**Product:** a left myoelectric hand prosthesis with its forearm, for adults who have lost the hand below the elbow.

**Who and why**
- Limb-fitting clinics buy it, fit it and repair it themselves. Wearers want a slim hand for eating, carrying and office work.
- 150 a year. A premium product: function and repair come before cost.

**What it must do**
- Pinch, key grip, hook grip, and pointing with the index finger.
- Press with 10 N at a half-closed fingertip; handle 0.5 kg between the fingertips.
- Carry a hanging load of 22.7 kg (50 lb) in a hook grip.
- Hold any grip without drawing motor current.
- Move any digit through its full range in 1.5 s, unloaded.
- Survive everyday knocks on the digits.

**Wrist**
- The other hand can turn it in steps of 45° or less, and take the hand off.
- It must not come off by accident.

**Size and mass**
- At most 700 g with battery.
- Open hand at most 210 mm beyond the wrist joint; palm at most 80 mm wide without the thumb; wrist at most 60 mm across.
- At most 470 mm from elbow axis to fingertip.

**Must fit**
- A residual limb about 240 mm round, ending about 100 mm beyond the elbow axis. The elbow must still bend 100°.
- Two active skin electrodes, 27 x 18 x 6 mm, which clinics stock.
- An isolated 12 V medical adapter with a 5.5 x 2.1 mm plug, for overnight charging.

**Use**
- 16 hours and 400 full grips on one charge.
- Worn against skin: sweat must not reach battery or electronics in the forearm.
- Grip surfaces touch food.

**Making and service**
- The maker is a small precision-engineering shop. Costly tooling cannot pay back at this volume, and one fitter assembles each hand at a bench.
- A clinic must be able to exchange a single finger.

---

### What the grips ask of one finger

Two loads size a finger. In a pinch the motor must press; in a hook grip the locked mechanism must only hold.

For the hook, 22.7 kg is 223 N, or 56 N a finger. With the handle out at the middle joint, 38 mm from the knuckle, that is 2.1 N·m. It is more than twice the 0.9 N·m that a 10 N pinch asks, so the holding path decides the metal parts and the pinch decides the motor.

### Where the motors go

Motors in the forearm could pull tendons, but every tendon would then have to part at the removable wrist. Motors in the fingers fail on length: a suitable gearmotor is 10 x 37 mm, and a first phalanx is 38 mm between joints.

So each finger motor stands in the palm under its own knuckle. The knuckle blocks are 12.5 mm wide at a pitch of 14 to 16 mm, which keeps the palm to 70 mm. The thumb is thick enough to hold its own motor.

### A screw that pulls and then holds

Spur or bevel gears at the knuckle would need a brake to hold a grip without current. A 4 mm screw with 0.7 mm lead has a lead angle of 3.6°, so it holds by friction even when greased. The price is low efficiency, which I take as 28 %.

- **Pull:** the 28:1 gearmotor gives 0.079 N·m at its 1 A limit. 2π x 0.079 x 0.28 / 0.0007 is about 200 N.
- **Pinch:** a bronze nut pulls a 7 mm crank, for 1.35 N·m half closed after the opening spring's share. The pad's leverage there, counting the coupled middle joint, is about 90 mm. That is 15 N before pin friction; I count on 12 N.
- **Speed:** 715 rpm x 0.7 mm is 8.3 mm/s, so the 9.9 mm stroke takes 1.2 s.
- **Hook:** 2.1 N·m on a lever of 4.9 mm, with the finger fully closed, is about 430 N. An F4-9M thrust bearing, rated 640 N static, carries it, not the motor.

The nut slides as a piston in a hard-anodised guide in the 7075 block, which keeps the link's sideways pull off the screw. The steel drive link has a 3 mm slot at the crank pin. A knock folds the finger by about 27° along it without loading the screw. To point, the nut runs on and pushes the finger against its stop, 5° past straight.

### Two joints on one drive

A motor for each middle joint would add four motors of 17 g and find no room. A fixed bend would spoil the hook. Instead a crossed steel link, 38 mm between pins, runs from behind the knuckle to the palm side of the middle joint. As the knuckle turns 90°, the middle joint goes from 1° to 106°.

Its anchor pin has only 1.9 mm of wall beside it, so the pin is bonded, not pressed.

### A thumb that bends and swings

Key grip and pinch need the thumb in different places. A thumb set by the other hand would be lighter, but that hand is often busy, so the swing gets the sixth motor.

For bending, the same screw drive works on an 11 mm crank. The weakest position gives about 1.4 N·m, or 17 N at 80 mm. Two fingers can press back with 30 N, which the locked screw holds. The swing spindle, 6 mm thick, then sees 30 N at 91 mm above its upper bush: about 130 MPa.

For the swing, spur gears of 20 and 30 teeth fold the drive back beside the motor to a single-start worm and a 24-tooth wheel. A side knock could overload those teeth, so the wheel drives through a 12° cone clutch pressed with 430 N. At a friction of 0.08 the cone gives 0.56 N·m and the washer face 0.14, so it slips at 0.7 N·m. A magnet on the spindle still reports the position after a slip.

### A wrist that turns but stays on

Sprung balls alone would be simplest. Three balls of 4 to 9 N in 2.1 mm holes at 11.5 mm radius hold only 0.2 to 0.5 N·m, and 0.5 kg held 100 mm off the axis already asks 0.5. They stay as the click.

Three radial steel pins do the locking, in a groove of the titanium plug with holes every 40°. A knurled cam ring sets them:

- at its click, the pins stand in the holes;
- 25° one way, they stay in the groove, so the hand turns but cannot leave;
- 70° the other way, they clear the plug.

A sprung catch bars that last turn until it is drawn back 2 mm. Three more balls hold a released hand with over 20 N, so it does not drop.

A plug of stainless steel would weigh 35 g; in titanium it weighs 20 g. Titanium galls when it runs dry, so the plug is greased along with the lock.

### Frame, covers and socket

A ribbed 7075 chassis carries the finger blocks on a foot 17 mm deep. Under the hook load, tipping about the foot's back edge puts about 410 N on each front M3 screw. A plain plate would leave those screws much less leverage.

Shells, finger covers, forearm and socket are powder-printed PA12. At 150 a year they need no moulds, and each socket can follow a scan of its wearer. Most metal parts are turned, milled or laser-cut from bar and strip. Only the nitrile grip pads get a simple press mould.

The socket's wings spring over the elbow. A bulkhead with an O-ring and two cable seals keeps sweat from the battery, and holes drain the space in front of it.

### Power and wires

Electronics draw 64 mA, or 1.0 Ah in 16 h. A grip with five digits at rated load, closing and opening, takes 2.3 A for about 3 s, as load slows the motors; 400 of them take 0.8 Ah. A 2 Ah, 7.4 V pack covers both. It charges in about 4 hours.

One board behind the finger motors drives all six. Four conductors cross the wrist in a coaxial plug, so it can turn endlessly. The thumb's leads leave near the swing axis and lie in a slack loop.

### Building and repairing

Each finger is built on its block with screw and motor as a module. The fitter screws chassis and swing drive to the wrist platform, fits palm shell and plug, slides in the fingers, pins the thumb, then adds the board and back shell. To exchange a finger, the clinic removes the back shell, unplugs and removes the board, and undoes two screws. At the middle finger it also cuts the tie that holds the thumb's leads to the motor.

### Verdicts and weak spots

- **Pinch, 10 N half closed:** met by calculation, about 12 N. A nearly straight finger gives only about 6 N.
- **0.5 kg at the fingertips:** met with two fingers against the thumb; at a friction of 0.3 it needs 8 N of squeeze.
- **Hook, 22.7 kg:** met by calculation from finger to forearm if four fingers share the load: 430 N on a bearing rated 640 N, 410 N on screws good for over 2 kN, and a few MPa in the forearm's nylon. The socket's hold on the elbow is to be tested on each wearer.
- **Grips:** met; the thumb's 95° of swing serves key and pinch, and each finger closes or points alone.
- **Holding without current:** met for bending, as 3.6° is under the 5.3° that a friction of 0.08 holds. The swing's worm, at a lead angle of 4.8°, is borderline in thin grease; to be tested. If it creeps, a thicker worm must lower the angle.
- **1.5 s:** met at 7.4 V; fingers 1.2 s, thumb bend 1.3 s, swing 0.8 s. Below about 6.5 V the thumb's bend misses it, so the controller's 6.4 V limit must rise.
- **Knocks:** to be tested. Fingers fold and the thumb's swing slips, but its bend has no such give. What a knock puts on its screw has to be worked out, or its link must yield.
- **Wrist:** 40° steps, met. Coming off by accident: met, since it takes a drawn catch, a 70° turn and a pull. Working catch and ring with one hand is to be tested.
- **Mass:** missed by my estimate. The budget is 630 g, but the ribbed chassis and an adult socket bring the estimate near 705 g, even with the titanium plug. To be weighed. About 25 g must still come out before release, 20 g of it to cover the estimate's own error. It must come from the solid wrist platform and receiver and the walls of forearm and socket. How thin they can go under the hook load has to be worked out, and it may cost stiffness. The model does not have these savings yet.
- **Sizes:** met; hand 185 mm, palm 70 mm, wrist 54 mm over the catch, elbow to fingertip 422 mm.
- **Elbow bend:** about 120° estimated; to be tested.
- **Limb size, electrodes, adapter, overnight charge:** met; the socket's room is 239 mm round and ends 99 mm beyond the elbow axis, with 27.6 x 18.6 mm windows, a 5.5 x 2.1 mm jack and a 4-hour charge.
- **One charge:** met by calculation with a new pack, 1.8 of 2 Ah; to be tested. A pack that has lost over a tenth misses it, so a larger one or an exchange date has to be settled.
- **Sweat:** sealed by design; to be tested.
- **Food contact:** met at the pads, which are food-grade rubber; the dyed nylon covers are to be tested.
- **Finger exchange:** met, as described. **Volume:** three hands a week, without costly tooling; the hours are still to be worked out. **Cost:** not costed.

The hand's slots are open, and the forearm's switch and charging socket are not waterproof, so neither must be rinsed.

design.py (build123d, millimetres) builds the pieces and their assembly, and ends with product, the parts list, where each made piece names the folder of its shop programs. Its other words: bodies: what moves as one, the first standing still; joins: how the copies of a body hold; joints: a tree, each at 0 in the pose drawn; flexible: thin and springy; stops: copies that meet at the end of a range; loops: pins that close a linkage; couples: gears, screws, belts and cables; followers: pushed along until they touch; springs: their two ends; order: each copy with the way it comes from, and how far; show: about six seconds of the product at work; stands: false if it is held, hung or bolted down; mounted: what a wall, door or bench holds; prop: only held or worked on; carries: the load of its use; yearly: how many are made in a year; spec: the ratings, loads, sizes and flows of such a product; drives: what moves each axis; tools: tool points with their payload; harnesses: wires and cables with their ends, holds and runs, cut to length. Part 1 of 4:

FILE: design.py
"""Left myoelectric hand prosthesis on its forearm: four screw-driven fingers, a thumb that bends and swings, and a detented quick-disconnect wrist that a ring locks."""
import functools
import math
from collections import namedtuple

from build123d import *


# A hole: d as finished, depth at full diameter, length of its thread, diameter of its countersink, and whether it is reamed.
Drilled = namedtuple("Drilled", "at way d depth tapped sink reamed", defaults=(0, 0, False))
PITCH = {1.6: 0.35, 2: 0.4, 2.5: 0.45, 3: 0.5, 4: 0.7, 5: 0.8}
SINK = {2: 4.5, 2.5: 5.6, 3: 6.7}  # ISO 10642 heads
CLEAR = {1.6: 1.8, 2: 2.2, 2.5: 2.7, 3: 3.2}
UP, DOWN, BACK, FRONT, RIGHT, LEFT = (0, 0, 1), (0, 0, -1), (0, 1, 0), (0, -1, 0), (1, 0, 0), (-1, 0, 0)
LEAD_IN = 0.3
RUN = 0.04  # running clearance, off the shaft
COATED_RUN = 0.07  # the same in a hard anodised bore
BOND_GAP = 0.02  # for retaining compound
PIN_PRESS, JOINT_PRESS = 0.01, 0.015  # holes for m6 dowels of 2 and 2.5 mm are reamed this much under
END_PLAY = 0.05
PRINT_GAP = 0.15  # a side
UNDER_FLUSH = 0.15  # of what lies in the wrist's sliding faces

# ---- Wrist. Heights in wrist and palm are from the top of the upper rim.
WRIST_Z = 270  # an adult's forearm, from just above the elbow
RIM_H, UPPER_RIM_D, LOWER_RIM_D = 1.7, 49.5, 48.5
RING_D, RING_TOP, RING_BOTTOM, RING_EDGE, COLLAR_TOP = 50, -1.9, -12.1, 0.4, -12.3
RING_BORE, RING_RELIEF_D, RING_SHOULDER = 40, 46.5, -5.6
Cam = namedtuple("Cam", "turn lift")  # the ring's angle, and how far it then lets the lock pins out beyond its bore
LOCKED, TURNING, RELEASED, CAM_RAMP, CAM_CORNER = Cam(0, 0.3), Cam(-25, 1.8), Cam(70, 3.1), 30, 0.8
LOCK_PINS, LOCK_START, LOCK_Z, LOCK_PIN_D, LOCK_TIP_R, LOCK_HEAD_D, LOCK_HEAD_L, LOCK_NOSE_D, LOCK_CONE = 3, 15, -8.9, 3, 5.9, 4.5, 4.6, 1.6, 1.1
STOP_R, STOP_ANGLE = 22, 115  # of the pin that ends the ring's travel
LOCK_SEAT_R, LOCK_SPRING_D, LOCK_SPRING_WIRE, LOCK_SPRING_COILS, LOCK_SPRING_FREE = 11, 4.2, 0.5, 5, 8.8  # 10 N locked, 3 N released
KEEPER_START, KEEPER_Z = 45, -9.3  # three more ball plungers snap into the plug's groove, and keep a released hand on with over 20 N
CATCH_T, CATCH_R, CATCH_TAB_R, CATCH_TAB_Z, CATCH_END = 2.5, (22.4, 25), 28.5, (-18.5, -14.5), -26  # the release catch, on the back of the forearm
CATCH_BITE, CATCH_TRAVEL, CATCH_GAP, CATCH_WALL = 1.5, 2, 0.2, 1.2
CATCH_SPRING_D, CATCH_SPRING_WIRE, CATCH_SPRING_COILS, CATCH_SPRING_L, CATCH_SPRING_FREE = 2.5, 0.35, 11, 8, 10.5  # 3 N at rest, 5.5 N drawn back
PLATFORM_D, PLATFORM_TOP = 46, 4
PLUG_SPIGOT_D, PLUG_FLANGE_D, PLUG_SHANK_D, PLUG_BORE, PLUG_GROOVE_D, PLUG_GROOVE_W = 12, 40, 17, 10, 14.6, 3.15
PLUG_FACE, PLUG_END, PLUG_LEAD_IN = -4.2, -17, 1.5
PLUG_SCREW_R, DETENT_R, DETENTS, PLUNGERS = 16, 11.5, 9, 3
RECEIVER_TOP, RECEIVER_FLANGE_D, RECEIVER_D, RECEIVER_FLOOR, RECEIVER_END = PLUG_FACE, 45.5, 30, -17.5, -22
RECEIVER_SCREW_R, RECEIVER_SCREW_SEAT = 17.2, -6.8
COLLAR_D, COLLAR_SKIRT_BORE, COLLAR_WEB, COLLAR_END = 42.5, 40, -18, -27
COAX_D, COAX_PITCH, COAX_PIN_D, COAX_TOP, COAX_MOUTH, COAX_TIP = 8, 0.75, 3.5, 1.5, -16.5, -9  # the shank is 5 mm in before the contacts meet
PLUNGER_D, PLUNGER_L, PLUNGER_BALL, PLUNGER_STROKE, DETENT_D = 4, 9, 2.5, 0.8, 2.1
LINK_BOARD_D, LINK_BOARD_T, LINK_BOARD_SCREW_R, SPACER_H = 29, 1.6, 11.5, 3
DOWEL_D, DOWEL_L = 2, 6

# ---- Forearm, in heights above the floor.
FOREARM_D, FOREARM_WALL, FLARE_WALL, FOREARM_TOP = 47, 2.1, 1.5, WRIST_Z + COLLAR_TOP - RIM_H
FOREARM_FLARE = [(FOREARM_D / 2, 200), (27.5, 162), (37.8, 118), (43.8, 88), (45.7, 68)]  # radius, height
LIMB = [(33, 0), (30.5, 10), (37, 29), (38, 50), (35.5, 75), (31, 103), (20, 121), (0, 128)]  # radius, height: 240 mm round, with the epicondyles at 29
SOCKET_TRIM = [(-50, 95), (-31, 93), (-15.5, 46), (-12, 0.5), (22, 0.5), (50, 16)]  # y, height: socket and forearm are cut away for the biceps at over 120 degrees of flexion, and for the triceps
SOCKET_WALL, BRIM_Z, BRIM_H, BRIM_LIP, BRIM_ANGLES = 2, 57, 7, 1.5, (40, 105, -105, -40)
SEAL_BORE, SEAL_CORD, SEAL_Z, SEAL_GROOVE_W, SEAL_LAND_D, BULKHEAD_T = 63, 2.5, 125, 3.4, 66.7, 1.2  # O-ring 63 x 2.5, squeezed by a quarter
LEAD_D, LEAD_SEAL_D, LEAD_SEAL_AT, DRAINS, DRAIN_D, DRAIN_Z = 1.8, 3.6, (14, -24), 4, 2.5, 118.5
SOCKET_TOP = LIMB[-1][1] + SOCKET_WALL
BATTERY, BATTERY_Z, BATTERY_PAD_D = (34, 20, 52), SOCKET_TOP + 2, 18
CUSHION, BAY_GAP, BAY_WALL, BAY_MOUTH, BAY_WINDOW = (30, 3, 46), 0.5, 1, 3, (20, 18)  # the foam on each broad face lets the cells swell by a tenth
LAMP_Z, LAMP_D, LAMP_L, LAMP_BEZEL = 191, 6, 10, (7.5, 1.2)
PANEL_Y, SWITCH_Z, JACK_Z, JACK_D, JACK_PITCH, JACK_NUT, JACK_NUT_SEAT = 21.5, 220, 203, 8, 1, (11, 3), -3
ELECTRODE, ELECTRODE_Z, ELECTRODE_R, ELECTRODE_LEAN, ELECTRODE_STRAP = (6, 18, 27), 89, 32.3, 9, (1.5, 10, 38)

# ---- Palm: height, x from, x to, y from, y to, y of the widest line, fullness (thumb side, little finger side, back).
PALM = [(0, -25, 25, -25, 25, 0, 2, 2, 2), (8, -25.2, 25.1, -25, 25, 0, 2.1, 2.05, 2), (15, -25.6, 25.3, -25, 25, 0, 2.3, 2.2, 2.1),
        (22, -27.8, 27, -25, 25, 0, 2.4, 2.3, 2.2), (28, -30.6, 29.4, -24.5, 25, 0.5, 2.4, 2.2, 2.3), (35, -33.3, 31.5, -23.5, 25, 1.5, 2.3, 2.1, 2.5),
        (42, -33.8, 33.3, -21.3, 25, 2.5, 2.2, 2.1, 2.7), (50, -33.2, 34.7, -19, 25, 3.5, 2, 2.1, 2.8), (58, -32.2, 35.6, -17.5, 24.5, 4.5, 1.8, 2.2, 3),
        (66, -31.1, 36, -14.5, 23.5, 5, 1.8, 2.4, 3.1), (75, -29.8, 36.2, -11.5, 22, 5, 2.3, 2.8, 3.2), (82, -28.6, 35.5, -9.5, 20.3, 5, 2.9, 3, 3.3),
        (87, -28, 30.5, -8, 18.8, 5, 3.2, 3, 3.3), (91, -27.3, 23.5, -6.5, 17.3, 5, 3.2, 3, 3.3), (95, -24, 15, -4.5, 15.3, 5, 3, 3, 3), (99, -14, 4, 0.5, 10.5, 5, 2.5, 2.5, 2.5)]
SHELL_WALL, SHELL_LIP, LIP_H, ROOM_TOP = 1.8, 0.85, 1.5, 88
THUMB_CUT_OUT = [(-40, 42), (-33.3, 35.6), (-27.4, 32.7), (-19.5, 31.6), (-13, 32.2), (-8.4, 35), (-4.9, 43.5), (-3.2, 52), (-4.2, 58), (-9.3, 64), (-17, 70), (-24, 73), (-30, 69.5), (-40, 58)]
FINGER_GAP, FINGER_NOTCH = 0.3, 7.9
FOOT_R, FOOT_ANGLES, FOOT_H = 20, (245, 270), 5
SIDE_SCREWS = [((-30.9, 4, 67), -82), ((34.1, 4, 47), 100)]  # place, and lean of the axis from upright
BACK_SCREWS, BACK_SCREW_SEAT = [(4.5, 80), (0, 7.5)], 17.8
BOSS_D, TAB_DEPTH, TAB_ROOT, INSERT_D, INSERT_L = 6, 2.3, 8, 3, 3

# ---- Chassis and board.
CHASSIS_T, BOARD_BOSS_H, LEG_Y, LEG_TOP, MOTOR_RELIEF = 3.5, 0.8, 10.3, 45.5, (-13.5, 21)  # the legs are thicker below the knuckle blocks
CHASSIS = [(-17, 4), (17, 4), (17.5, 16), (19.8, 24), (26.6, 40), (30, 55), (30, 75), (19, 78), (15.5, 83.5), (5, 85), (1, 89), (-7, 89), (-11, 84), (-21.5, 84), (-27.2, 60), (-28, 44), (-26.5, 35), (-19.3, 20)]
CHASSIS_WINDOW = [(-5, 11), (5, 11), (5, 18), (10, 24), (19.2, 37), (19.2, 48), (14, 50), (14, 62), (5, 64), (5, 72), (-8, 72), (-8, 64), (-16, 62), (-16, 50), (-21, 48), (-21, 37), (-12.5, 25), (-5, 18)]
BACK_RIBS = {17.5: [(-14.7, 4), (14.7, 4), (15.3, 16), (17.6, 24), (26, 45), (28.5, 60), (27.5, 69), (-22.7, 69), (-25, 60), (-25.7, 45), (-24, 36), (-15.6, 16)],
             19.5: [(-12, 4), (12, 4), (13, 20), (15.5, 28), (-16.9, 28), (-13.6, 20)]}  # y of the crest: outline; they step up under the back shell
FRONT_RIB, TOE_X, TOE_Y, TOE_TOP = (-24.8, 30, 56), (5, 12.5), 2.5, 8.5  # the rib beside the index motor: x, from, to
CHASSIS_SCREWS, CHASSIS_DOWELS = [(side * x, y) for x, y in ((8.7, 6), (7.5, 16)) for side in (-1, 1)], [(-13.5, 12.8), (13.5, 12.8)]
BOARD_W, BOARD_H, BOARD_T, BOARD_X, BOARD_Z = 42, 32, 1, -1, 57
BOARD_HOLES = [(-18, -4), (18, -4), (-16, 10.5), (18, 10.5)]

# ---- Fingers. Each is drawn about its knuckle, pointing along z; side views are (toward the palm, along the finger).
Finger = namedtuple("Finger", "name x z fan bent middle")
LONG, SHORT = 24, 14.5
FINGERS = [Finger("index", -18.4, 93, 0.5, 31, LONG), Finger("middle", -2.1, 97.5, 2, 81, LONG), Finger("ring", 12.2, 91.3, 4, 81, LONG), Finger("little", 25.8, 82, 7, 81, SHORT)]
KNUCKLE_Y, KNUCKLE_RANGE, FIRST_L, TIP_BEND, TIP_L = 5, (-5, 85), 38, 16, 22
FIRST_SKIN = [(3, 6.1, 7.2, 3), (10, 6, 7.1, 3), (20, 5.75, 6.8, 2.9), (30, 5.85, 6.4, 2.8), (35, 6.2, 6.3, 2.5), (38, 6.3, 6.2, 2.4), (41, 5.8, 5.4, 2.4), (43, 4.7, 3.7, 2.4), (44.2, 3, 1, 2.4)]  # along, half width, half depth, fullness
FIRST_HUMP = {3: 1.2, 10: 1.3, 20: 0.7}  # the back is fuller over the spring
OUTER_SKIN = [(3, 6, 6, 2.6), (8, 5.7, 5.8, 2.5)]
TIP_SKIN = [(0, 5.45, 5.3, 2.4), (6, 5.6, 4.9, 2.3), (11, 6, 4.7, 2.2), (16, 5.6, 4.3, 2.2), (19.5, 4.3, 3.3, 2.1), (21.3, 2.7, 2, 2), (TIP_L, 1, 0.7, 2)]
PAD_FROM, PAD_FACE, PEGS = 8, 0.9, (11, 16)
PEG_D, PEG_NECK, PEG_BARB, PEG_L = 2.2, 1, 0.45, 2.1
JOINT_PIN, LINK_PIN, LINK_T, LINK_SLOT, LINK_EYE, LINK_BORE = 2.5, 2, 1.5, 1.7, 2.1, 2.03
BUSH_D, BUSH_L, BUSH_FLANGE_D, BUSH_FLANGE, BUSH_BORE = 4, 1.3, 5.5, 0.3, 2.53
CORE_W, CORE_HALF, CORE_BARREL, CORE_TAPER, CORE_END, CRANK_BOSS = 8, 3.8, 3.2, 33, 3.2, 2.5
OUTER_W, OUTER_HEAD, TANG_HALF, TANG_L, OUTER_SLOT_END = 4.4, 6, 2.8, 15, 6.5
CHANNEL_W, FORK_W = (w + 2 * (BUSH_FLANGE + END_PLAY) for w in (OUTER_W, CORE_W))
STOP_MOUTH_ANGLE, CHANNEL_FROM, CORE_SLOT_END, WEB_END, WEB_T = -65, 6, 11.5, 22, 1.2
COVER_SLOT_FROM = 29
CRANK, CRANK_ANGLE, DRIVE_LINK_L, KNOCK_SLOT_END, KNOCK_SLOT_W, LINK_CROWN, LINK_BELLY = 7, 50, 16.5, (-0.4, 13.5), 2.1, 1.2, 0.4
ANCHOR, ANCHOR_ANGLE, ANCHOR_EYE, LEVER, LEVER_ANGLE, COUPLER_L, COUPLER_W = 4.7, -45, 2.5, 4.2, 40, 38, 1.8
SPRING_LUG, SPRING_LUG_R, SPRING_NOTCH, SPRING_PIN = (-2.8, 7.7), 0.8, 0.4, (-1.8, 30.3)
SPRING_D, SPRING_WIRE, SPRING_COILS, SPRING_LOOP, SPRING_FREE = 4, 0.55, 24.75, 3.3, 19.9  # sizes are over the wire, loops included, and the quarter coil crosses the loops
BLOCK_W, BLOCK_R, BLOCK_WALL_END, BLOCK_CRANK_END, BLOCK_SCREWS = 12.5, 6.5, -5.2, -8.6, (-12, -19)

# ---- Screw drive, along z below the knuckle; the thumb has the same, upside down.
SCREW_D, SCREW_LEAD, SCREW_TIP, SCREW_COLLAR_D = 4, PITCH[4], -7.7, 7.4  # a lead angle of 3.6 degrees, so that it locks itself though greased
GUIDE_D, GUIDE_SLOT, BEARING_TOP, MOTOR_FACE, BLOCK_END = 7.5, 5.1, -25.8, -31.6, -34.8
BEARING_D, BEARING_W, BEARING_WASHER, RETAINER_FLOOR = 9, 4, 1.2, 0.5  # F4-9M thrust ball bearing
WASHER_GAP, SCREW_PLAY = 0.35, 0.15  # from the retainer's rim to the bearing's turning washer, and from its floor to the screw's collar
SOCKET_FLOAT = 0.12  # round the motor's shaft in the screw, for the run-out of its threaded nose
NUT_L, NUT_PIN, NUT_FRONT, NUT_SLOT_FLOOR, TONGUE_W, TONGUE_L, TONGUE_RELIEF = 8, 5, 7, 2.6, 5, 5, 3.7
NUT_PIN_L = 4  # pressed 0.5 under both sides of the tongue, clear of the guide
CENTRE_HOLE = 1.2  # for the lathe's tailstock
MOTOR_D, MOTOR_L, MOTOR_PITCH, MOTOR_FLATS, SHAFT_D, SHAFT_L, SHAFT_FLAT = 10, 37, 0.5, 9, 2, 3.5, 0.75
CUTTER_R = 1.6  # inside corners of milled pieces

# ---- Thumb, drawn about its swing axis with y outward: height, half width, y from, y to.
SWING_AT, SWING_TURN, SWING_RANGE = (-16, -11), 135, (-43, 52)
THUMB_SKIN = [(33, 1.5, 6.5, 10), (34.5, 5, 3, 13.3), (37, 7.4, 0.3, 16), (41, 8.7, -2.3, 18.2), (48, 9.1, -4, 19.6), (54, 9, -2, 21), (60, 8.8, 1, 23.6), (65.5, 8.6, 3.8, 26.5),
              (71, 8.2, 6, 29.6), (77, 7.7, 7.5, 31), (88, 6.9, 11.2, 30.2), (99, 6.6, 13.6, 30.8), (105, 6.5, 14.8, 31.2), (110, 6.2, 15.8, 30.3), (115.5, 5.3, 17, 28.4),
              (121, 4.3, 19.2, 27.5), (124.8, 3.1, 21, 26.7), (126, 1.4, 22.6, 25.3)]
THUMB_PIVOT, THUMB_LEAN, THUMB_RANGE = (10, 41), 12, (-50, 10)
THUMB_CRANK, THUMB_CRANK_ANGLE, THUMB_LINK_L, THUMB_DRIVE_SHIFT = 11, 70, 15, -1.7
FRAME_D, FRAME_EYE, FRAME_WALL_END, FRAME_CRANK_END = 13, 3.3, 5, 9.5
THUMB_SCREWS, THUMB_SCREW_TURN = [(20.7, 7.6), (29.2, 8.1)], 35  # along the thumb, radius of the head's seat
SEAM_AT, SEAM_SLOPE, SEAM_GAP = (-21.5, 41.5), 27, 0.8
THUMB_NOTCH = [(-9, 30), (0.8, 30), (0.8, 48.5), (3.2, 51), (3.2, 55), (-1, 58), (-9, 58)]
THUMB_PAD_FROM, THUMB_PAD_FACE, THUMB_PEGS = 114.5, 23, (117.5, 121.5)
CARRIER_BOTTOM, CARRIER_HUB, CARRIER_BARREL, CARRIER_PIN_Z = 31, 5, 3.4, 37

# ---- Thumb swing drive, drawn about the swing axis with x along the worm.
DRIVE_TURN, WORM_AT, SWING_MOTOR_AT = -20, (9, 22), (15, 14)
HOUSING_X, HOUSING_WALL, HOUSING_Y, HOUSING_TOP, CAP_T, CAP_R = (7, 26.5), 4.2, (0.5, 9.3), 26.5, 4, 5.8
CAP_SCREWS, HOUSING_SCREWS, CASE_SCREWS = [(10.5, 3.5), (20, 3.5)], [(10.2, 5), (17.5, 5)], [(3.5, 12), (7.5, 7)]
CAP_DOWELS, HOUSING_DOWELS, MOTOR_LIP, MOTOR_LIP_D, THREAD_RELIEF = [(15.2, 3.5), (24.3, 3.5)], [(13.8, 5), (23.5, 3.5)], 0.6, 7, (10.2, 0.9)
MAGNET, MAGNET_Z, SENSOR = (7, 4, 2.5), 6, (1.5, 4, 3)
CLIP_D, CLIP_GROOVE_D, CLIP_T, CLIP_GROOVE_W = 6, 2.3, 0.6, 0.7  # DIN 6799
WORM_MODULE, WORM_D, WORM_L, WHEEL_TEETH, WHEEL_W, BACKLASH = 0.5, 6, 7, 24, 4, 0.08
SPUR_MODULE, PINION_TEETH, GEAR_TEETH, SPUR_W, WORM_FLAT = 0.4, 20, 30, 2.5, 1.1
SMALL_BUSH, SPINDLE_BUSH = (3, 5, 3, 7, 0.5), (6, 8, 4, 10, 1)  # bore, outside, shank, flange, flange's thickness
SPINDLE_D, SPINDLE_PITCH, SPINDLE_END, SPINDLE_THREAD, SPINDLE_TOP = 6, 0.75, 1.3, (9, 14.2), 40.5
CONE_ANGLE, CONE_FROM, WHEEL_BORE = 12, 20.5, 6.2  # of the clutch: a side, and too steep to stick
CLUTCH_WASHER, CLUTCH_SPACER, CLUTCH_NUT = (10, 6.1, 1), (8, 6.1, 4), (8, 2)  # outside, bore, height; the nut: across flats, height
DISC_D, DISC_BORE, DISC_T, DISC_H = 12.5, 6.2, 0.7, 0.86  # DIN 2093 A 12.5, as squeezed
CASE_WALL, CASE_DEPTH, CASE_EAR = 0.9, 3.4, 1.5

# ---- What the hand holds.
FORK_AT, FORK_LEAN, FORK_TILT, FORK_T, FORK_L, FORK_OUT = (28.3, -19.4, 32.3), 31.6, 2.8, 3, 192, 140
FORK_EDGE = [(4.5, 0), (4.6, 25), (2.9, 70), (2.2, 100), (1.8, 120), (2.2, 127), (4.8, 131), (10, 136), (11.5, 143), (11, 157), (10.3, 170), (9.3, FORK_L)]
TINE_ROOT, TINE_PITCH, TINE_GAP = 148, 5.8, (2.4, 4.4)
SLICE_D, SLICE_T, SLICE_AT = 57.5, 8, (1.3, 195)


def polar(radius, angle):
    """A point of a side view, at an angle from the finger's axis toward the palm."""
    return Vector(radius * math.sin(math.radians(angle)), radius * math.cos(math.radians(angle)))


def heading(a, b):
    return math.degrees(math.atan2(b.X - a.X, b.Y - a.Y))


def at_side(point, angle=0):
    point = Vector(point)
    return Pos(0, -point.X, point.Y) * Rot(angle, 0, 0)


def circle_of(radius, count, start=0):
    return [(radius * math.cos(a), radius * math.sin(a)) for a in (math.radians(start + 360 * k / count) for k in range(count))]


def middle_joint(bent):
    """The middle joint's angle that the crossed link gives: 1 to 106 degrees over the knuckle's 90."""
    anchor, joint = polar(ANCHOR, ANCHOR_ANGLE - bent), Vector(0, FIRST_L)
    span = (joint - anchor).length
    return heading(anchor, joint) + math.degrees(math.acos((COUPLER_L ** 2 - span ** 2 - LEVER ** 2) / (2 * span * LEVER))) - LEVER_ANGLE


def nut_pin(bent):
    crank = polar(CRANK, CRANK_ANGLE + bent)
    return Vector(NUT_PIN, crank.Y - math.sqrt(DRIVE_LINK_L ** 2 - (crank.X - NUT_PIN) ** 2))


def thumb_nut_pin(closed):
    crank = polar(THUMB_CRANK, THUMB_CRANK_ANGLE - closed)
    return Vector(NUT_PIN, crank.Y + math.sqrt(THUMB_LINK_L ** 2 - (crank.X - NUT_PIN) ** 2))


Pose = namedtuple("Pose", "block first outer nut drive_link coupler spring spring_l")


def pose(finger):
    block = HAND * Pos(finger.x, KNUCKLE_Y, finger.z) * Rot(0, finger.fan, 0)
    first, folded, nut = block * Rot(finger.bent, 0, 0), middle_joint(finger.bent), nut_pin(finger.bent)
    anchor = polar(ANCHOR, ANCHOR_ANGLE - finger.bent)
    slant = heading(anchor, Vector(0, FIRST_L) + polar(LEVER, LEVER_ANGLE + folded))
    lug, pin, behind = anchor + Vector(SPRING_LUG).rotate(Axis.Z, -slant), Vector(SPRING_PIN), SPRING_LUG_R - SPRING_NOTCH + 1.5 * SPRING_WIRE
    return Pose(block, first, first * at_side((0, FIRST_L), folded), block * Pos(0, 0, nut.Y), block * at_side(nut, heading(nut, polar(CRANK, CRANK_ANGLE + finger.bent))),
                first * at_side(anchor, slant), first * at_side(lug, heading(lug, pin)) * Pos(0, 0, -behind), round(behind + (pin - lug).length + LINK_PIN / 2 + SPRING_WIRE, 2))


SIDE = Plane((0, 0, 0), x_dir=FRONT, z_dir=LEFT)
HAND = Pos(0, 0, WRIST_Z)
CARRIER = Pos(*SWING_AT) * Rot(0, 0, SWING_TURN)
DRIVE = Pos(*SWING_AT) * Rot(0, 0, DRIVE_TURN)
FRAME = Pos(0, *THUMB_PIVOT) * Rot(-THUMB_LEAN, 0, 0)
CHASSIS_FRONT = KNUCKLE_Y + BLOCK_R
CHASSIS_BACK = CHASSIS_FRONT + CHASSIS_T
BOARD = Plane((BOARD_X, CHASSIS_BACK + BOARD_BOSS_H + BOARD_T, BOARD_Z), x_dir=RIGHT, z_dir=FRONT).location
POSES = [pose(finger) for finger in FINGERS]
CRANK_PIN, ANCHOR_PIN, LEVER_PIN = polar(CRANK, CRANK_ANGLE), polar(ANCHOR, ANCHOR_ANGLE), polar(LEVER, LEVER_ANGLE)
ANCHOR_LOBE, ANCHOR_OPEN = BLOCK_R + ANCHOR_PIN.X, ANCHOR_ANGLE - KNUCKLE_RANGE[0]  # the block's corner round the anchor pin, and the pin's angle as the open finger sees it
CARRIER_PIVOT = Vector(-THUMB_PIVOT[0], THUMB_PIVOT[1])
CARRIER_CRANK = CARRIER_PIVOT + polar(THUMB_CRANK, THUMB_CRANK_ANGLE - THUMB_LEAN)
SPUR_X = HOUSING_X[1] + SMALL_BUSH[4] + END_PLAY
WORM_SHOULDER = HOUSING_X[0] - SMALL_BUSH[4] - END_PLAY
WORM_LEAD, WORM_ROOT_D, WORM_ANGLE = math.pi * WORM_MODULE, WORM_D - 2.5 * WORM_MODULE, math.degrees(math.atan(WORM_MODULE / WORM_D))
WHEEL_BOTTOM = WORM_AT[1] - WHEEL_W / 2
SIDE_SEATS = [Pos(*at) * Rot(0, lean, 0) for at, lean in SIDE_SCREWS]
THUMB_SEATS = [Rot(0, 0, THUMB_SCREW_TURN) * Pos(0, radius, along) * Rot(-90, 0, 0) for along, radius in THUMB_SCREWS]
BRIM_SEATS = [Rot(0, 0, angle) * Pos(0, FOREARM_FLARE[-1][0] - 0.1, BRIM_Z + BRIM_H / 2) * Rot(-90, 0, 0) for angle in BRIM_ANGLES]
ELECTRODES = [Rot(0, 0, side) * Pos(ELECTRODE_R, 0, ELECTRODE_Z) * Rot(0, -ELECTRODE_LEAN, 0) for side in (0, 180)]


def across(point, width, d):
    """A reamed pin hole through a piece of that width, at a point of its side view."""
    point = Vector(point)
    return Drilled((width / 2, -point.X, point.Y), LEFT, d, width + 1, sink=d + 0.4, reamed=True)


def screwed(at, way, size, depth):
    return Drilled(at, way, CLEAR[size], depth, sink=SINK[size])


def tapped(at, way, size, length):
    return Drilled(at, way, size, length + 2 * PITCH[size], tapped=length)


def dowelled(places, z, way, fit):
    """Blind holes for locating dowels, which are pressed into one piece and slide into the other."""
    return [Drilled((x, y, z), way, DOWEL_D + fit, DOWEL_L / 2 + 0.7, sink=DOWEL_D + 0.4, reamed=True) for x, y in places]


def radial(count, radius, d, depth, **more):
    return [Drilled((radius * x, radius * y, LOCK_Z), (-x, -y, 0), d, depth, **more) for x, y in circle_of(1, count, LOCK_START)]


# ---- Hole tables
JOINT_HOLE, LINK_HOLE = JOINT_PIN - JOINT_PRESS, LINK_PIN - PIN_PRESS
BONDED_HOLE, ANCHOR_HOLE = (d + 0.025 for d in (LINK_PIN, JOINT_PIN))  # where the wall is too thin for a press fit
BLOCK_PINS = [across((0, 0), BLOCK_W, JOINT_HOLE), across(ANCHOR_PIN, BLOCK_W, ANCHOR_HOLE)]
BLOCK_TAPS = [tapped((0, BLOCK_R, z), FRONT, 2, 4.5) for z in BLOCK_SCREWS]
CORE_PIVOTS = [across((0, 0), CORE_W, BUSH_D), across((0, FIRST_L), CORE_W, JOINT_HOLE)]
CORE_PINS = [across(CRANK_PIN, CORE_W, LINK_HOLE), across(SPRING_PIN, CORE_W, BONDED_HOLE)]
OUTER_PIVOT, OUTER_PINS = [across((0, 0), OUTER_W, BUSH_D)], [across(LEVER_PIN, OUTER_W, BONDED_HOLE)._replace(sink=0)]
NUT_PINS = [across((NUT_PIN, 0), TONGUE_W, LINK_HOLE)]
NUT_THREAD = [tapped((0, 0, NUT_L / 2), DOWN, SCREW_D, NUT_L + 2 * SCREW_LEAD)]
CARRIER_EYE = [across(CARRIER_PIVOT, CORE_W, BUSH_D)]
CARRIER_PINS = [across(CARRIER_CRANK, CORE_W, LINK_HOLE), across((0, CARRIER_PIN_Z), CORE_W, LINK_HOLE)]
CARRIER_BORE = [Drilled((0, 0, CARRIER_BOTTOM), UP, SPINDLE_D, SPINDLE_TOP - CARRIER_BOTTOM + 1, sink=SPINDLE_D + 2 * LEAD_IN, reamed=True)]
SPINDLE_PINS = [across((0, CARRIER_PIN_Z), SPINDLE_D, LINK_HOLE)._replace(sink=0)]
FRAME_PINS = [across((0, 0), FRAME_D, JOINT_HOLE)]
FRAME_TAPS = [tapped(tuple((seat * Pos(0, 0, FRAME_D / 2 - radius)).position), tuple(-seat.z_axis.direction), 1.6, 3.6) for seat, (_, radius) in zip(THUMB_SEATS, THUMB_SCREWS)]
FINGER_SCREWS = [screwed(tuple((HAND.inverse() * p.block * Pos(0, BLOCK_R + CHASSIS_T, z)).position), FRONT, 2, CHASSIS_T + 0.5) for p in POSES for z in BLOCK_SCREWS]
CHASSIS_TAPS = [tapped(tuple((BOARD * Pos(x, y, BOARD_T)).position), FRONT, 2, 6.5) for x, y in BOARD_HOLES] + [tapped((x, CHASSIS_BACK, z), FRONT, 2, 7) for x, z in BACK_SCREWS]
CHASSIS_FEET = [tapped((x, y, PLATFORM_TOP), UP, 3, 6) for x, y in CHASSIS_SCREWS]
CHASSIS_LOCATORS = dowelled(CHASSIS_DOWELS, PLATFORM_TOP, UP, BOND_GAP)
HOUSING_LOCATORS = dowelled(HOUSING_DOWELS, PLATFORM_TOP, UP, BOND_GAP) + dowelled(CAP_DOWELS, HOUSING_TOP, DOWN, -PIN_PRESS)
PLATFORM_DOWELS = CHASSIS_DOWELS + [tuple((DRIVE * Pos(*at)).position)[:2] for at in HOUSING_DOWELS]
HOUSING_FEET = [tapped((x, y, PLATFORM_TOP), UP, 2.5, 5.5) for x, y in HOUSING_SCREWS]
HOUSING_TOP_TAPS = [tapped((x, y, HOUSING_TOP), DOWN, 2.5, 7) for x, y in CAP_SCREWS]
HOUSING_END_TAPS = [tapped((HOUSING_X[1], y, z), LEFT, 2, 4.5) for y, z in CASE_SCREWS]
WORM_BORE = [Drilled((HOUSING_X[0], *WORM_AT), RIGHT, SMALL_BUSH[1], HOUSING_X[1] - HOUSING_X[0] + 1, sink=SMALL_BUSH[1] + 2 * LEAD_IN, reamed=True)]
CAP_HOLES = [screwed((x, y, HOUSING_TOP + CAP_T), DOWN, 2.5, CAP_T + 0.5) for x, y in CAP_SCREWS]
CAP_LOCATORS = [Drilled((x, y, HOUSING_TOP + CAP_T), DOWN, DOWEL_D + BOND_GAP, CAP_T + 1, reamed=True) for x, y in CAP_DOWELS]
CAP_BORE = [Drilled((0, 0, HOUSING_TOP + CAP_T), DOWN, SPINDLE_BUSH[1], CAP_T + 1, reamed=True)]
PLATFORM_H = PLATFORM_TOP + RIM_H
FOR_CHASSIS = [screwed((*h.at[:2], -RIM_H), UP, 3, PLATFORM_H + 1) for h in CHASSIS_FEET]
FOR_HOUSING = [screwed(tuple((DRIVE * Pos(x, y, -RIM_H)).position), UP, 2.5, PLATFORM_H + 1) for x, y in HOUSING_SCREWS]
FOR_PALM = [screwed((*circle_of(FOOT_R, 1, angle)[0], -RIM_H), UP, 2, PLATFORM_H + 1) for angle in FOOT_ANGLES]
PLUG_SCREWS = [screwed((x, y, PLUG_FACE), UP, 2.5, 6)._replace(sink=SINK[2.5] + 2 * UNDER_FLUSH) for x, y in circle_of(PLUG_SCREW_R, 4)]
PLATFORM_HOLES = [*FOR_CHASSIS, *FOR_HOUSING, *FOR_PALM, *(tapped((*h.at[:2], -RIM_H), UP, 2.5, PLATFORM_H + 1) for h in PLUG_SCREWS),
                  Drilled((*SWING_AT, PLATFORM_TOP), DOWN, SMALL_BUSH[1], PLATFORM_H + 1, sink=SMALL_BUSH[1] + 2 * LEAD_IN, reamed=True), *dowelled(PLATFORM_DOWELS, PLATFORM_TOP, DOWN, -PIN_PRESS)]
DETENT_HOLES = [Drilled((x, y, PLUG_FACE), UP, DETENT_D, 4) for x, y in circle_of(DETENT_R, DETENTS, 90)]
LOCK_HOLES = radial(DETENTS, PLUG_GROOVE_D / 2, LOCK_PIN_D, 3.4, reamed=True)
LOCK_GUIDES = radial(LOCK_PINS, RING_BORE / 2, LOCK_HEAD_D, RING_BORE / 2 - LOCK_SEAT_R) + radial(LOCK_PINS, LOCK_SEAT_R, LOCK_PIN_D, 4, reamed=True)
KEEPER_TAPS = [tapped((RING_BORE / 2 * x, RING_BORE / 2 * y, KEEPER_Z), (-x, -y, 0), PLUNGER_D, (RING_BORE - PLUG_SHANK_D) / 2 + 2) for x, y in circle_of(1, PLUNGERS, KEEPER_START)]
RING_STOP = [hole._replace(sink=0) for hole in dowelled(circle_of(STOP_R, 1, STOP_ANGLE), RING_SHOULDER, DOWN, -PIN_PRESS)]
RECEIVER_SCREWS = circle_of(RECEIVER_SCREW_R, 6)
RECEIVER_HOLES = [tapped((x, y, RECEIVER_TOP), DOWN, PLUNGER_D, RECEIVER_TOP - RECEIVER_END + 1.5) for x, y in circle_of(DETENT_R, PLUNGERS, 90)] + [Drilled((x, y, RECEIVER_TOP), DOWN, CLEAR[2], RECEIVER_TOP - COLLAR_TOP + 0.5) for x, y in RECEIVER_SCREWS]
RECEIVER_TAPS = [tapped((x, y, RECEIVER_END), UP, 2, 4.5) for x, y in circle_of(LINK_BOARD_SCREW_R, 2)]
COLLAR_TAPS = [tapped((x, y, COLLAR_TOP), DOWN, 2, 6.8) for x, y in RECEIVER_SCREWS]


# ---------------------------------------------------------------- features that many pieces share
def drill(holes):
    for hole in holes:
        r, core = hole.d / 2, (hole.d - PITCH[hole.d]) / 2 if hole.tapped else hole.d / 2
        mouth = [(hole.sink / 2, 0), (r, hole.sink / 2 - r)] if hole.sink else [(r, 0)]
        thread = [(r, hole.tapped), (core, hole.tapped)] if hole.tapped else []
        add(Plane(hole.at, z_dir=hole.way).location * turned([(0, 0), *mouth, *thread, (core, hole.depth), (0, hole.depth + 0.6 * core)]), mode=Mode.SUBTRACT)


def turned(profile):
    """A solid of revolution about z from (radius, z) corners."""
    with BuildPart() as solid:
        with BuildSketch(Plane.XZ):
            outline(profile)
        revolve(axis=Axis.Z)
    return solid.part


def outline(points, mode=Mode.ADD):
    points = [tuple(p)[:2] for p in points]
    area = sum(a[0] * b[1] - a[1] * b[0] for a, b in zip(points, points[1:] + points[:1]))
    Polygon(*(points if area > 0 else points[::-1]), align=None, mode=mode)


def disc(at, radius, mode=Mode.ADD):
    with Locations(tuple(at)[:2]):
        Circle(radius, mode=mode)


def lever(a, ra, b, rb, mode=Mode.ADD):
    """Two discs and the web between their tangents."""
    a, b = Vector(a), Vector(b)
    spread = math.degrees(math.acos((ra - rb) / (b - a).length))
    left, right = ((b - a).normalized().rotate(Axis.Z, turn) for turn in (spread, -spread))
    way = (b - a).normalized()
    edges = [Edge.make_three_point_arc(a + left * ra, a - way * ra, a + right * ra), Edge.make_line(a + right * ra, b + right * rb),
             Edge.make_three_point_arc(b + right * rb, b + way * rb, b + left * rb), Edge.make_line(b + left * rb, a + left * ra)]
    add(Face(Wire(edges)), mode=mode)


def inside_corners(sketch):
    """The corners of a sketch's rim that a cutter leaves round."""
    face, found = sketch.face(), []
    for corner in face.outer_wire().vertices():
        spot = Vector(corner)
        a, b = (e.tangent_at(0) if (e @ 0 - spot).length < 1e-4 else -e.tangent_at(1) for e in face.outer_wire().edges() if min((e @ 0 - spot).length, (e @ 1 - spot).length) < 1e-4)
        if (a + b).length > 0.2 and not face.is_inside(spot + (a + b).normalized() * 0.05):
            found.append(corner)
    return found


def brick(x, y, z):
    return Solid.make_box(x[1] - x[0], y[1] - y[0], z[1] - z[0], Plane((x[0], y[0], z[0])))


def rod(d, z0, z1):
    return Solid.make_cylinder(d / 2, z1 - z0, Plane((0, 0, z0)))


def either_side(width):
    return -width / 2, width / 2


def flatted(d, flat):
    """The section of a shaft with a flat toward x."""
    with BuildSketch() as section:
        Circle(d / 2)
        with Locations((flat + d / 2, 0)):
            Rectangle(d, d, mode=Mode.SUBTRACT)
    return section.sketch


def even(rows, count):
    """Rows at even steps, on curves that pass through the given ones and never overshoot them."""
    steps = [math.hypot(b[0] - a[0], max(abs(v - u) for u, v in zip(a[1:5], b[1:5]))) for a, b in zip(rows, rows[1:])]
    rates = [[(v - u) / h for u, v in zip(a, b)] for a, b, h in zip(rows, rows[1:], steps)]
    slopes = [rates[0], *([2 * p * q / (p + q) if p * q > 0 else 0 for p, q in zip(a, b)] for a, b in zip(rates, rates[1:])), rates[-1]]
    out = []
    for i in range(count):
        s, k = i * sum(steps) / (count - 1), 0
        while k < len(steps) - 1 and s > steps[k]:
            s, k = s - steps[k], k + 1
        t, h = s / steps[k], steps[k]
        out.append([(1 + 2 * t) * (1 - t) ** 2 * a + t * (1 - t) ** 2 * h * p + t * t * (3 - 2 * t) * b + t * t * (t - 1) * h * q for a, b, p, q in zip(rows[k], rows[k + 1], slopes[k], slopes[k + 1])])
    return out


def section(x0, x1, y0, y1, widest, front_left, front_right, back, count=24):
    """A smooth closed outline; a fullness of 2 is an ellipse, 3 is nearer a square."""
    points = []
    for c, s in circle_of(1, count, 60):
        n = back if s > 0 else front_left if c < 0 else front_right
        r = (abs(c) ** n + abs(s) ** n) ** (-1 / n)
        points.append(Vector((x0 + x1) / 2 + (x1 - x0) / 2 * r * c, widest + (y1 - widest if s > 0 else widest - y0) * r * s))
    return Wire([Edge.make_spline(points, periodic=True, parameters=list(range(count + 1)))])


def skin(rows, count=20, place=lambda along: Pos(0, 0, along)):
    return Solid.make_loft([place(row[0]) * section(*row[1:]) for row in even(rows, count)])


def centred(rows):
    return [(along, -w, w, -d, d, 0, n, n, n) for along, w, d, n in rows]


def gear_outline(module, teeth):
    """Involute teeth of 20 degrees, the first along x."""
    pitch, pressure = module * teeth / 2, math.radians(20)
    base, tip, root = pitch * math.cos(pressure), pitch + module, pitch - 1.25 * module
    involute = lambda r: math.tan(math.acos(min(base / r, 1))) - math.acos(min(base / r, 1))
    half = lambda r: (math.pi * module - BACKLASH) / (4 * pitch) + involute(pitch) - involute(r)
    spot = lambda r, angle: Vector(r * math.cos(angle), r * math.sin(angle))
    edges, step = [], 2 * math.pi / teeth
    for k in range(teeth):
        rise, fall = ([spot(r, k * step + side * half(r)) for r in (root, base, (pitch + tip + base) / 3, tip)] for side in (-1, 1))
        edges += [Edge.make_line(*rise[:2]), Edge.make_three_point_arc(*rise[1:]), Edge.make_three_point_arc(rise[3], spot(tip, k * step), fall[3]),
                  Edge.make_three_point_arc(*fall[:0:-1]), Edge.make_line(fall[1], fall[0]), Edge.make_line(fall[0], spot(root, (k + 1) * step - half(root)))]
    return Face(Wire(edges))


# ---------------------------------------------------------------- palm shells
@functools.cache
def palm_body(wall=0.0):
    """The palm's outside, or the room that lies a wall's thickness within it."""
    if not wall:
        return skin(PALM)
    rows = []
    for k, row in enumerate(PALM):
        low, high = PALM[max(k - 1, 0)], PALM[min(k + 1, len(PALM) - 1)]
        rows.append((row[0] or -1, *(row[i] + wall * math.hypot(1, (high[i] - low[i]) / (high[0] - low[0])) * (1 if i % 2 else -1) for i in range(1, 5)), *row[5:]))
    return skin([row for row in rows if row[0] < ROOM_TOP], 18)


@functools.cache
def whole_shell():
    with BuildPart() as shell:
        add(palm_body())
        add(palm_body(SHELL_WALL), mode=Mode.SUBTRACT)
        for finger in POSES:
            knuckle, wide, deep = HAND.inverse() * finger.block, either_side(BLOCK_W + 2 * FINGER_GAP), BLOCK_R + FINGER_GAP
            with BuildSketch(Plane(knuckle * SIDE.location)):
                outline([(-deep, -15), (NUT_FRONT + 1.5, -15), (NUT_FRONT + 1.5, -FINGER_NOTCH), (25, -FINGER_NOTCH), (25, 20), (-20, 20), (-20, -2), (-deep, -2)])
            extrude(amount=wide[1], both=True, mode=Mode.SUBTRACT)
        add(HAND.inverse() * POSES[2].block * brick((0, BLOCK_W), (-25, BLOCK_R + FINGER_GAP), (-FINGER_NOTCH, 20)), mode=Mode.SUBTRACT)  # ring and little finger share a notch
        add(brick((-11, 5), (CHASSIS_FRONT - FINGER_GAP, CHASSIS_BACK + FINGER_GAP), (80, max(z for _, z in CHASSIS) + FINGER_GAP)), mode=Mode.SUBTRACT)  # room for the chassis's crown
    return shell.part


def lip_zones(play):
    """Where the palm shell's lip reaches into the back shell."""
    return [brick(x, (-1, LIP_H + play), (z0 - play, z1 + play)) for x, z0, z1 in (((15, 45), 6, 41), ((15, 45), 53, 66), ((-45, -15), 6, 31))]


def make_palm_shell():
    with BuildPart() as shell:
        add(whole_shell())
        add(brick((-50, 50), (0, 40), (-5, 110)), mode=Mode.SUBTRACT)
        with BuildSketch(Plane.XZ.offset(-1)):
            with BuildLine():
                Spline(*THUMB_CUT_OUT)
                Line(THUMB_CUT_OUT[-1], THUMB_CUT_OUT[0])
            make_face()
        extrude(amount=40, dir=FRONT, mode=Mode.SUBTRACT)
        for zone in lip_zones(0):
            add((zone & palm_body(SHELL_LIP + 0.25)) - palm_body(SHELL_WALL + 0.2))
        wheel_r, wheel_top = WORM_MODULE * (WHEEL_TEETH / 2 + 1) + 0.4, WHEEL_BOTTOM + WHEEL_W + 0.5  # room for worm wheel and clutch to turn
        nut_r, disc_r = CLUTCH_NUT[0] / math.sqrt(3) + FINGER_GAP, DISC_D / 2 + FINGER_GAP
        add(DRIVE * turned([(0, SPINDLE_THREAD[0]), (nut_r, SPINDLE_THREAD[0]), (nut_r, CLUTCH_NUT_TOP), (disc_r, STACK_MIDDLE - DISC_T), (wheel_r, WHEEL_BOTTOM - 0.5), (wheel_r, wheel_top), (0, wheel_top)]), mode=Mode.SUBTRACT)
        for hole in FOR_PALM:
            foot = Pos(*hole.at[:2], PLATFORM_TOP)
            add(foot * rod(BOSS_D, 0, FOOT_H))
            add(foot * Rot(0, 0, math.degrees(math.atan2(hole.at[1], hole.at[0]))) * brick((0, 4), either_side(BOSS_D), (0, FOOT_H)))
            add(foot * rod(INSERT_D, 0, FOOT_H), mode=Mode.SUBTRACT)
        for seat, (at, _) in zip(SIDE_SEATS, SIDE_SCREWS):
            add(seat * brick(either_side(BOSS_D), (-at[1] - 2, BOSS_D / 2), (-TAB_DEPTH - INSERT_L, -TAB_DEPTH)))
            add(seat * brick((-BOSS_D / 2, TAB_ROOT), (-at[1] - 2, -at[1] - 0.2), (-TAB_DEPTH - 1, -1)) & palm_body(SHELL_LIP))
            add(seat * rod(INSERT_D, -TAB_DEPTH - INSERT_L, 0), mode=Mode.SUBTRACT)
    return shell.part


def make_back_shell():
    with BuildPart() as shell:
        add(whole_shell())
        add(brick((-50, 50), (-40, 0), (-5, 110)), mode=Mode.SUBTRACT)
        for zone in lip_zones(FINGER_GAP):
            add(zone & palm_body(SHELL_LIP), mode=Mode.SUBTRACT)
        add(HAND.inverse() * POSES[3].block * brick(either_side(BLOCK_W + 1), (BLOCK_R + FINGER_GAP, 20), (-3, -2)) & palm_body(SHELL_LIP))  # ledge behind the little finger
        for x, z in BACK_SCREWS:
            boss = Pos(x, 0, z) * Rot(-90, 0, 0)
            add(boss * rod(BOSS_D + 0.5, CHASSIS_BACK, 30) & palm_body(SHELL_LIP))
            add(boss * rod(CLEAR[2] + 0.2, 0, 30), mode=Mode.SUBTRACT)
            add(boss * rod(4.3, BACK_SCREW_SEAT, 30), mode=Mode.SUBTRACT)
        for seat in SIDE_SEATS:
            add(seat * rod(BOSS_D, -TAB_DEPTH, -1.2))
            add(seat * brick(either_side(BOSS_D + 0.6), (-8, BOSS_D / 2 + 0.3), (-8, -TAB_DEPTH)), mode=Mode.SUBTRACT)
            add(seat * turned([(0, 1), (SINK[2] / 2, 1), (SINK[2] / 2, 0), (CLEAR[2] / 2, (CLEAR[2] - SINK[2]) / 2), (CLEAR[2] / 2, -3), (0, -3)]), mode=Mode.SUBTRACT)
    return shell.part


# ---------------------------------------------------------------- finger covers
@functools.cache
def first_sleeve():
    """Cover and lid of the first phalanx, before they are parted."""
    with BuildPart() as sleeve:
        add(skin([(along, -w, w, -d, d + FIRST_HUMP.get(along, 0), 0, n, n, n) for along, w, d, n in FIRST_SKIN], 26))
        with BuildSketch(SIDE):
            Circle(BLOCK_R + FINGER_GAP)
            outline([(-10, 0), (10, 0), (10, 9.8), (0, 6.6), (-4, 4.6), (-10, 4.6)])
        extrude(amount=10, both=True, mode=Mode.SUBTRACT)
        with BuildSketch(SIDE):
            offset(core_outline(), PRINT_GAP)
            outline([(-CORE_HALF - PRINT_GAP, 0), (0, 0), (0, FIRST_L + CORE_END + PRINT_GAP), (-2.2, FIRST_L + CORE_END + PRINT_GAP), (-CORE_HALF - PRINT_GAP, FIRST_L)])
        extrude(amount=CORE_W / 2 + PRINT_GAP, both=True, mode=Mode.SUBTRACT)
        with BuildSketch(SIDE):  # groove for link and spring
            outline([(0, 0), (-7.4, 0), (-7.4, 12.5), (-6.6, 18), (-4.2, COVER_SLOT_FROM + 1), (0, COVER_SLOT_FROM + 1)])
        extrude(amount=SPRING_D / 2 + FINGER_GAP, both=True, mode=Mode.SUBTRACT)
        add(brick(either_side(LINK_SLOT + 2 * PRINT_GAP), (-10, 0), (0, CORE_SLOT_END)), mode=Mode.SUBTRACT)  # room for the drive link's head when a knock folds the finger
        add(brick(either_side(CHANNEL_W), (-10, 0), (COVER_SLOT_FROM, 50)), mode=Mode.SUBTRACT)
        add(brick(either_side(CHANNEL_W), (-10, 10), (FIRST_L - OUTER_HEAD, 50)), mode=Mode.SUBTRACT)
    return sleeve.part


def lid_zone(play):
    return brick(either_side(CORE_W + 2 * play), (2.2, 10), (0, FIRST_L + CORE_END + play))


def make_phalanx_cover():
    with BuildPart() as cover:
        add(first_sleeve())
        add(lid_zone(PRINT_GAP), mode=Mode.SUBTRACT)
        add(brick((-10, 10), (-3, 10), (0, polar(ANCHOR, ANCHOR_OPEN).Y + ANCHOR_LOBE + FINGER_GAP)), mode=Mode.SUBTRACT)  # clears the block's corners when the finger is open
    return cover.part


def make_phalanx_lid():
    with BuildPart() as lid:
        add(first_sleeve())
        add(lid_zone(END_PLAY), mode=Mode.INTERSECT)
    return lid.part


def tip_frame(middle):
    return at_side((0, middle), TIP_BEND)


def pad_zone(face, start):
    """What a grip pad takes of a digit's tip: all on the palm side of y = face, from start outward."""
    with BuildPart() as zone:
        with BuildSketch(Plane.YZ):
            outline([(face, start), (face, start + 30), (face - 12, start + 30), (face - 12, start + 1.5)])
        extrude(amount=10, both=True)
    return zone.part


def pegs(face, places, more=0.0):
    """A pad's barbed pegs, or with more their sockets."""
    r, barb = PEG_D / 2 + more / 4, PEG_D / 2 + PEG_BARB + more / 2
    peg = turned([(0, -0.5), (r, -0.5), (r, PEG_NECK), (barb, PEG_NECK), (barb, PEG_NECK + 0.3), (r - 0.2, PEG_L + more), (0, PEG_L + more)])
    return [Pos(0, face, z) * Rot(-90, 0, 0) * peg for z in places]

def outer_cover(middle):
    def place(along):
        eased = min(max((along - middle + 5) / 10, 0), 1)
        centre = Vector(0, middle) + (polar(along - middle, TIP_BEND) if eased == 1 else Vector(0, along - middle) if eased == 0 else Vector(0, -5) * (1 - eased) ** 2 + polar(5, TIP_BEND) * eased ** 2)
        return at_side(centre, TIP_BEND * eased)

    with BuildPart() as cover:
        add(skin(centred(OUTER_SKIN + [(middle + along, *rest) for along, *rest in TIP_SKIN]), 26, place))
        with BuildSketch(SIDE):  # clears the first phalanx, straight and folded
            Circle(OUTER_HEAD + 0.6)
            outline([(-10, 0), (10, 0), (10, 11.3), (0, 7.1), (-4, 4.4), (-10, 4.4)])
        extrude(amount=10, both=True, mode=Mode.SUBTRACT)
        add(brick(either_side(OUTER_W + 2 * PRINT_GAP), either_side(2 * (TANG_HALF + PRINT_GAP)), (0, TANG_L + 0.1)), mode=Mode.SUBTRACT)
        add(tip_frame(middle) * pad_zone(PAD_FACE, PAD_FROM), mode=Mode.SUBTRACT)
        add([tip_frame(middle) * peg for peg in pegs(PAD_FACE, PEGS, 0.2)], mode=Mode.SUBTRACT)
    return cover.part


def make_outer_cover():
    return outer_cover(LONG)


def make_little_cover():
    return outer_cover(SHORT)


def make_finger_pad():
    with BuildPart() as pad:
        add(skin(centred(TIP_SKIN), 16))
        add(pad_zone(PAD_FACE, PAD_FROM), mode=Mode.INTERSECT)
        add(pegs(PAD_FACE, PEGS))
    return pad.part


# ---------------------------------------------------------------- thumb covers
@functools.cache
def thumb_body():
    return skin([(z, -w, w, y0, y1, (y0 + y1) / 2, 2.15, 2.15, 2.15) for z, w, y0, y1 in THUMB_SKIN], 40)


@functools.cache
def hollow_thumb():
    boss_end, motor_end = THUMB_DRIVE_SHIFT - BLOCK_END + 0.3, THUMB_DRIVE_SHIFT - MOTOR_FACE + MOTOR_L + 0.5
    with BuildPart() as thumb:
        add(thumb_body())
        add(FRAME * turned([(0, 1), (FRAME_D / 2 + PRINT_GAP, 1), (FRAME_D / 2 + PRINT_GAP, boss_end), (MOTOR_D / 2 + 0.4, boss_end), (MOTOR_D / 2 + 0.4, motor_end), (0, motor_end)]), mode=Mode.SUBTRACT)
        add(FRAME * (rod(FRAME_D + 2 * PRINT_GAP, -5, 2) & frame_cheeks(PRINT_GAP)), mode=Mode.SUBTRACT)
        with BuildSketch(Plane(FRAME * SIDE.location)):  # room for nut, link and carrier
            outline([(-4, 0), (-4, 24), (7.5, 24), (10.5, 17), (20, 17), (20, -12), (-7, -12), (-4, -4)])
        extrude(amount=FORK_W / 2 + PRINT_GAP, both=True, mode=Mode.SUBTRACT)
        with BuildSketch(Plane(FRAME * SIDE.location)):  # way of the motor's leads
            outline([(0, 12), (11.5, 12), (9.8, 24), (9, 28.5), (8.9, 33.5), (7.5, 40), (7.5, motor_end + 2.5), (5.5, motor_end + 5.5), (-1.5, motor_end + 5.5), (-3, motor_end + 2.5), (-3, motor_end - 1)])
        extrude(amount=1.8, both=True, mode=Mode.SUBTRACT)
        with BuildSketch(Plane.YZ):
            outline(THUMB_NOTCH)
        extrude(amount=12, both=True, mode=Mode.SUBTRACT)
    return thumb.part


def under_seam(lift):
    return CARRIER.inverse() * Pos(SEAM_AT[0], 0, SEAM_AT[1]) * Rot(0, SEAM_SLOPE, 0) * brick((-40, 40), (-50, 20), (-30, lift))


def make_thumb_cover():
    with BuildPart() as cover:
        add(hollow_thumb())
        add(under_seam(SEAM_GAP / 2), mode=Mode.SUBTRACT)
        add(FRAME * rod(FRAME_D + 2 * PRINT_GAP + 0.1, -10, 3), mode=Mode.SUBTRACT)  # lead-in for the frame
        with BuildSketch(Plane(CARRIER.inverse() * Plane.XZ.offset(16).location)):  # two reliefs in the rim
            outline([(-29, 45.2), (-24, 46.6), (-23.4, 42)])
            outline([(-16.5, 38.8), (-15.5, 40.6), (-9, 40.6), (-9, 35)])
        extrude(amount=20, mode=Mode.SUBTRACT)
        for seat in THUMB_SEATS:
            add(FRAME * seat * turned([(0, -3), (CLEAR[1.6] / 2, -3), (CLEAR[1.6] / 2, 0), (1.7, 0), (1.7, 6), (0, 6)]), mode=Mode.SUBTRACT)
        add(pad_zone(THUMB_PAD_FACE, THUMB_PAD_FROM), mode=Mode.SUBTRACT)
        add(pegs(THUMB_PAD_FACE, THUMB_PEGS, 0.2), mode=Mode.SUBTRACT)
    return cover.part


def make_thumb_heel():
    with BuildPart() as heel:
        add(hollow_thumb())
        add(under_seam(-SEAM_GAP / 2), mode=Mode.INTERSECT)
        add(FRAME * Rot(0, 90, 0) * rod(JOINT_PIN + 0.3, -12, 12), mode=Mode.SUBTRACT)  # way for the pivot pin and its drift
    return heel.part


def make_thumb_pad():
    with BuildPart() as pad:
        add(thumb_body())
        add(pad_zone(THUMB_PAD_FACE, THUMB_PAD_FROM), mode=Mode.INTERSECT)
        add(pegs(THUMB_PAD_FACE, THUMB_PEGS))
    return pad.part


# ---------------------------------------------------------------- finger mechanism
SEAT_MOUTH, SLOT_END = BEARING_TOP - BEARING_W - WASHER_GAP, BEARING_TOP + 0.2
THREAD_END = MOTOR_FACE + 0.75
DRIVE_BORE = [(0, BLOCK_END), (MOTOR_D / 2, BLOCK_END), (MOTOR_D / 2, THREAD_END), ((MOTOR_D - MOTOR_PITCH) / 2, THREAD_END), ((MOTOR_D - MOTOR_PITCH) / 2, SEAT_MOUTH),
              (BEARING_D / 2, SEAT_MOUTH), (BEARING_D / 2, BEARING_TOP), (GUIDE_D / 2, BEARING_TOP), (GUIDE_D / 2, 0), (0, 0)]  # M10 x 0.5 for the gearhead, 9 H7 for the F4-9M bearing, and the nut's guide


def make_knuckle_block():
    with BuildPart() as block:
        with BuildSketch(SIDE):
            lever((0, 0), BLOCK_R, ANCHOR_PIN, ANCHOR_LOBE)
            Rectangle(2 * BLOCK_R, -BLOCK_END, align=(Align.CENTER, Align.MAX))
        extrude(amount=BLOCK_W / 2, both=True)
        for back, end, width in ((0, SLOT_END, GUIDE_SLOT), (0, BLOCK_CRANK_END, FORK_W), (BLOCK_R, BLOCK_WALL_END, FORK_W)):  # slot for the nut's tongue, room for the crank, and the fork
            with BuildSketch(Plane.XZ.offset(-back)):
                with Locations((0, end)):
                    RectangleRounded(width, 40, CUTTER_R, align=(Align.CENTER, Align.MIN))
            extrude(amount=2 * BLOCK_R, mode=Mode.SUBTRACT)
        add(turned(DRIVE_BORE), mode=Mode.SUBTRACT)
        drill(BLOCK_PINS + BLOCK_TAPS)
    return block.part


@functools.cache
def core_outline():
    """The seat in its back lands on the anchor pin when the finger is open: 50 N on the pad is then 1450 N on that pin, and nothing on the screw."""
    belly = CRANK_ANGLE + math.degrees(math.acos((CORE_BARREL - CRANK_BOSS) / CRANK))
    seat = polar(ANCHOR, ANCHOR_OPEN) + polar(CUTTER_R - JOINT_PIN / 2, ANCHOR_OPEN - 90)
    mouth = seat + polar(CUTTER_R, STOP_MOUTH_ANGLE)
    with BuildSketch() as side:
        disc((0, 0), CORE_BARREL)
        disc(CRANK_PIN, CRANK_BOSS)
        outline([(0, 0), polar(CORE_BARREL, belly), CRANK_PIN + polar(CRANK_BOSS, belly), (CORE_HALF, CRANK_PIN.Y), (CORE_HALF, CORE_TAPER), (-CORE_HALF, CORE_TAPER), (-CORE_HALF, seat.Y)])
        lever((0, CORE_TAPER), CORE_HALF, (0, FIRST_L), CORE_END)
        lever(seat, CUTTER_R, mouth, CUTTER_R, Mode.SUBTRACT)
        fillet(inside_corners(side.sketch_local), CUTTER_R)
    return side.sketch


def make_phalanx_core():
    with BuildPart() as core:
        extrude(SIDE * core_outline(), amount=CORE_W / 2, both=True)
        add(brick(either_side(LINK_SLOT), (-10, 10), (-5, CORE_SLOT_END)), mode=Mode.SUBTRACT)  # the links' slot parts the knuckle's bright barrel
        for start, depth in ((CHANNEL_FROM, 2 * CORE_HALF - WEB_T), (WEB_END, 2 * CORE_HALF)):  # channel for the spring, and the fork
            with BuildSketch(Plane.XZ.offset(-CORE_HALF)):
                with Locations((0, start)):
                    RectangleRounded(CHANNEL_W, 40, CUTTER_R, align=(Align.CENTER, Align.MIN))
            extrude(amount=depth, mode=Mode.SUBTRACT)
        drill(CORE_PIVOTS + CORE_PINS)
    return core.part
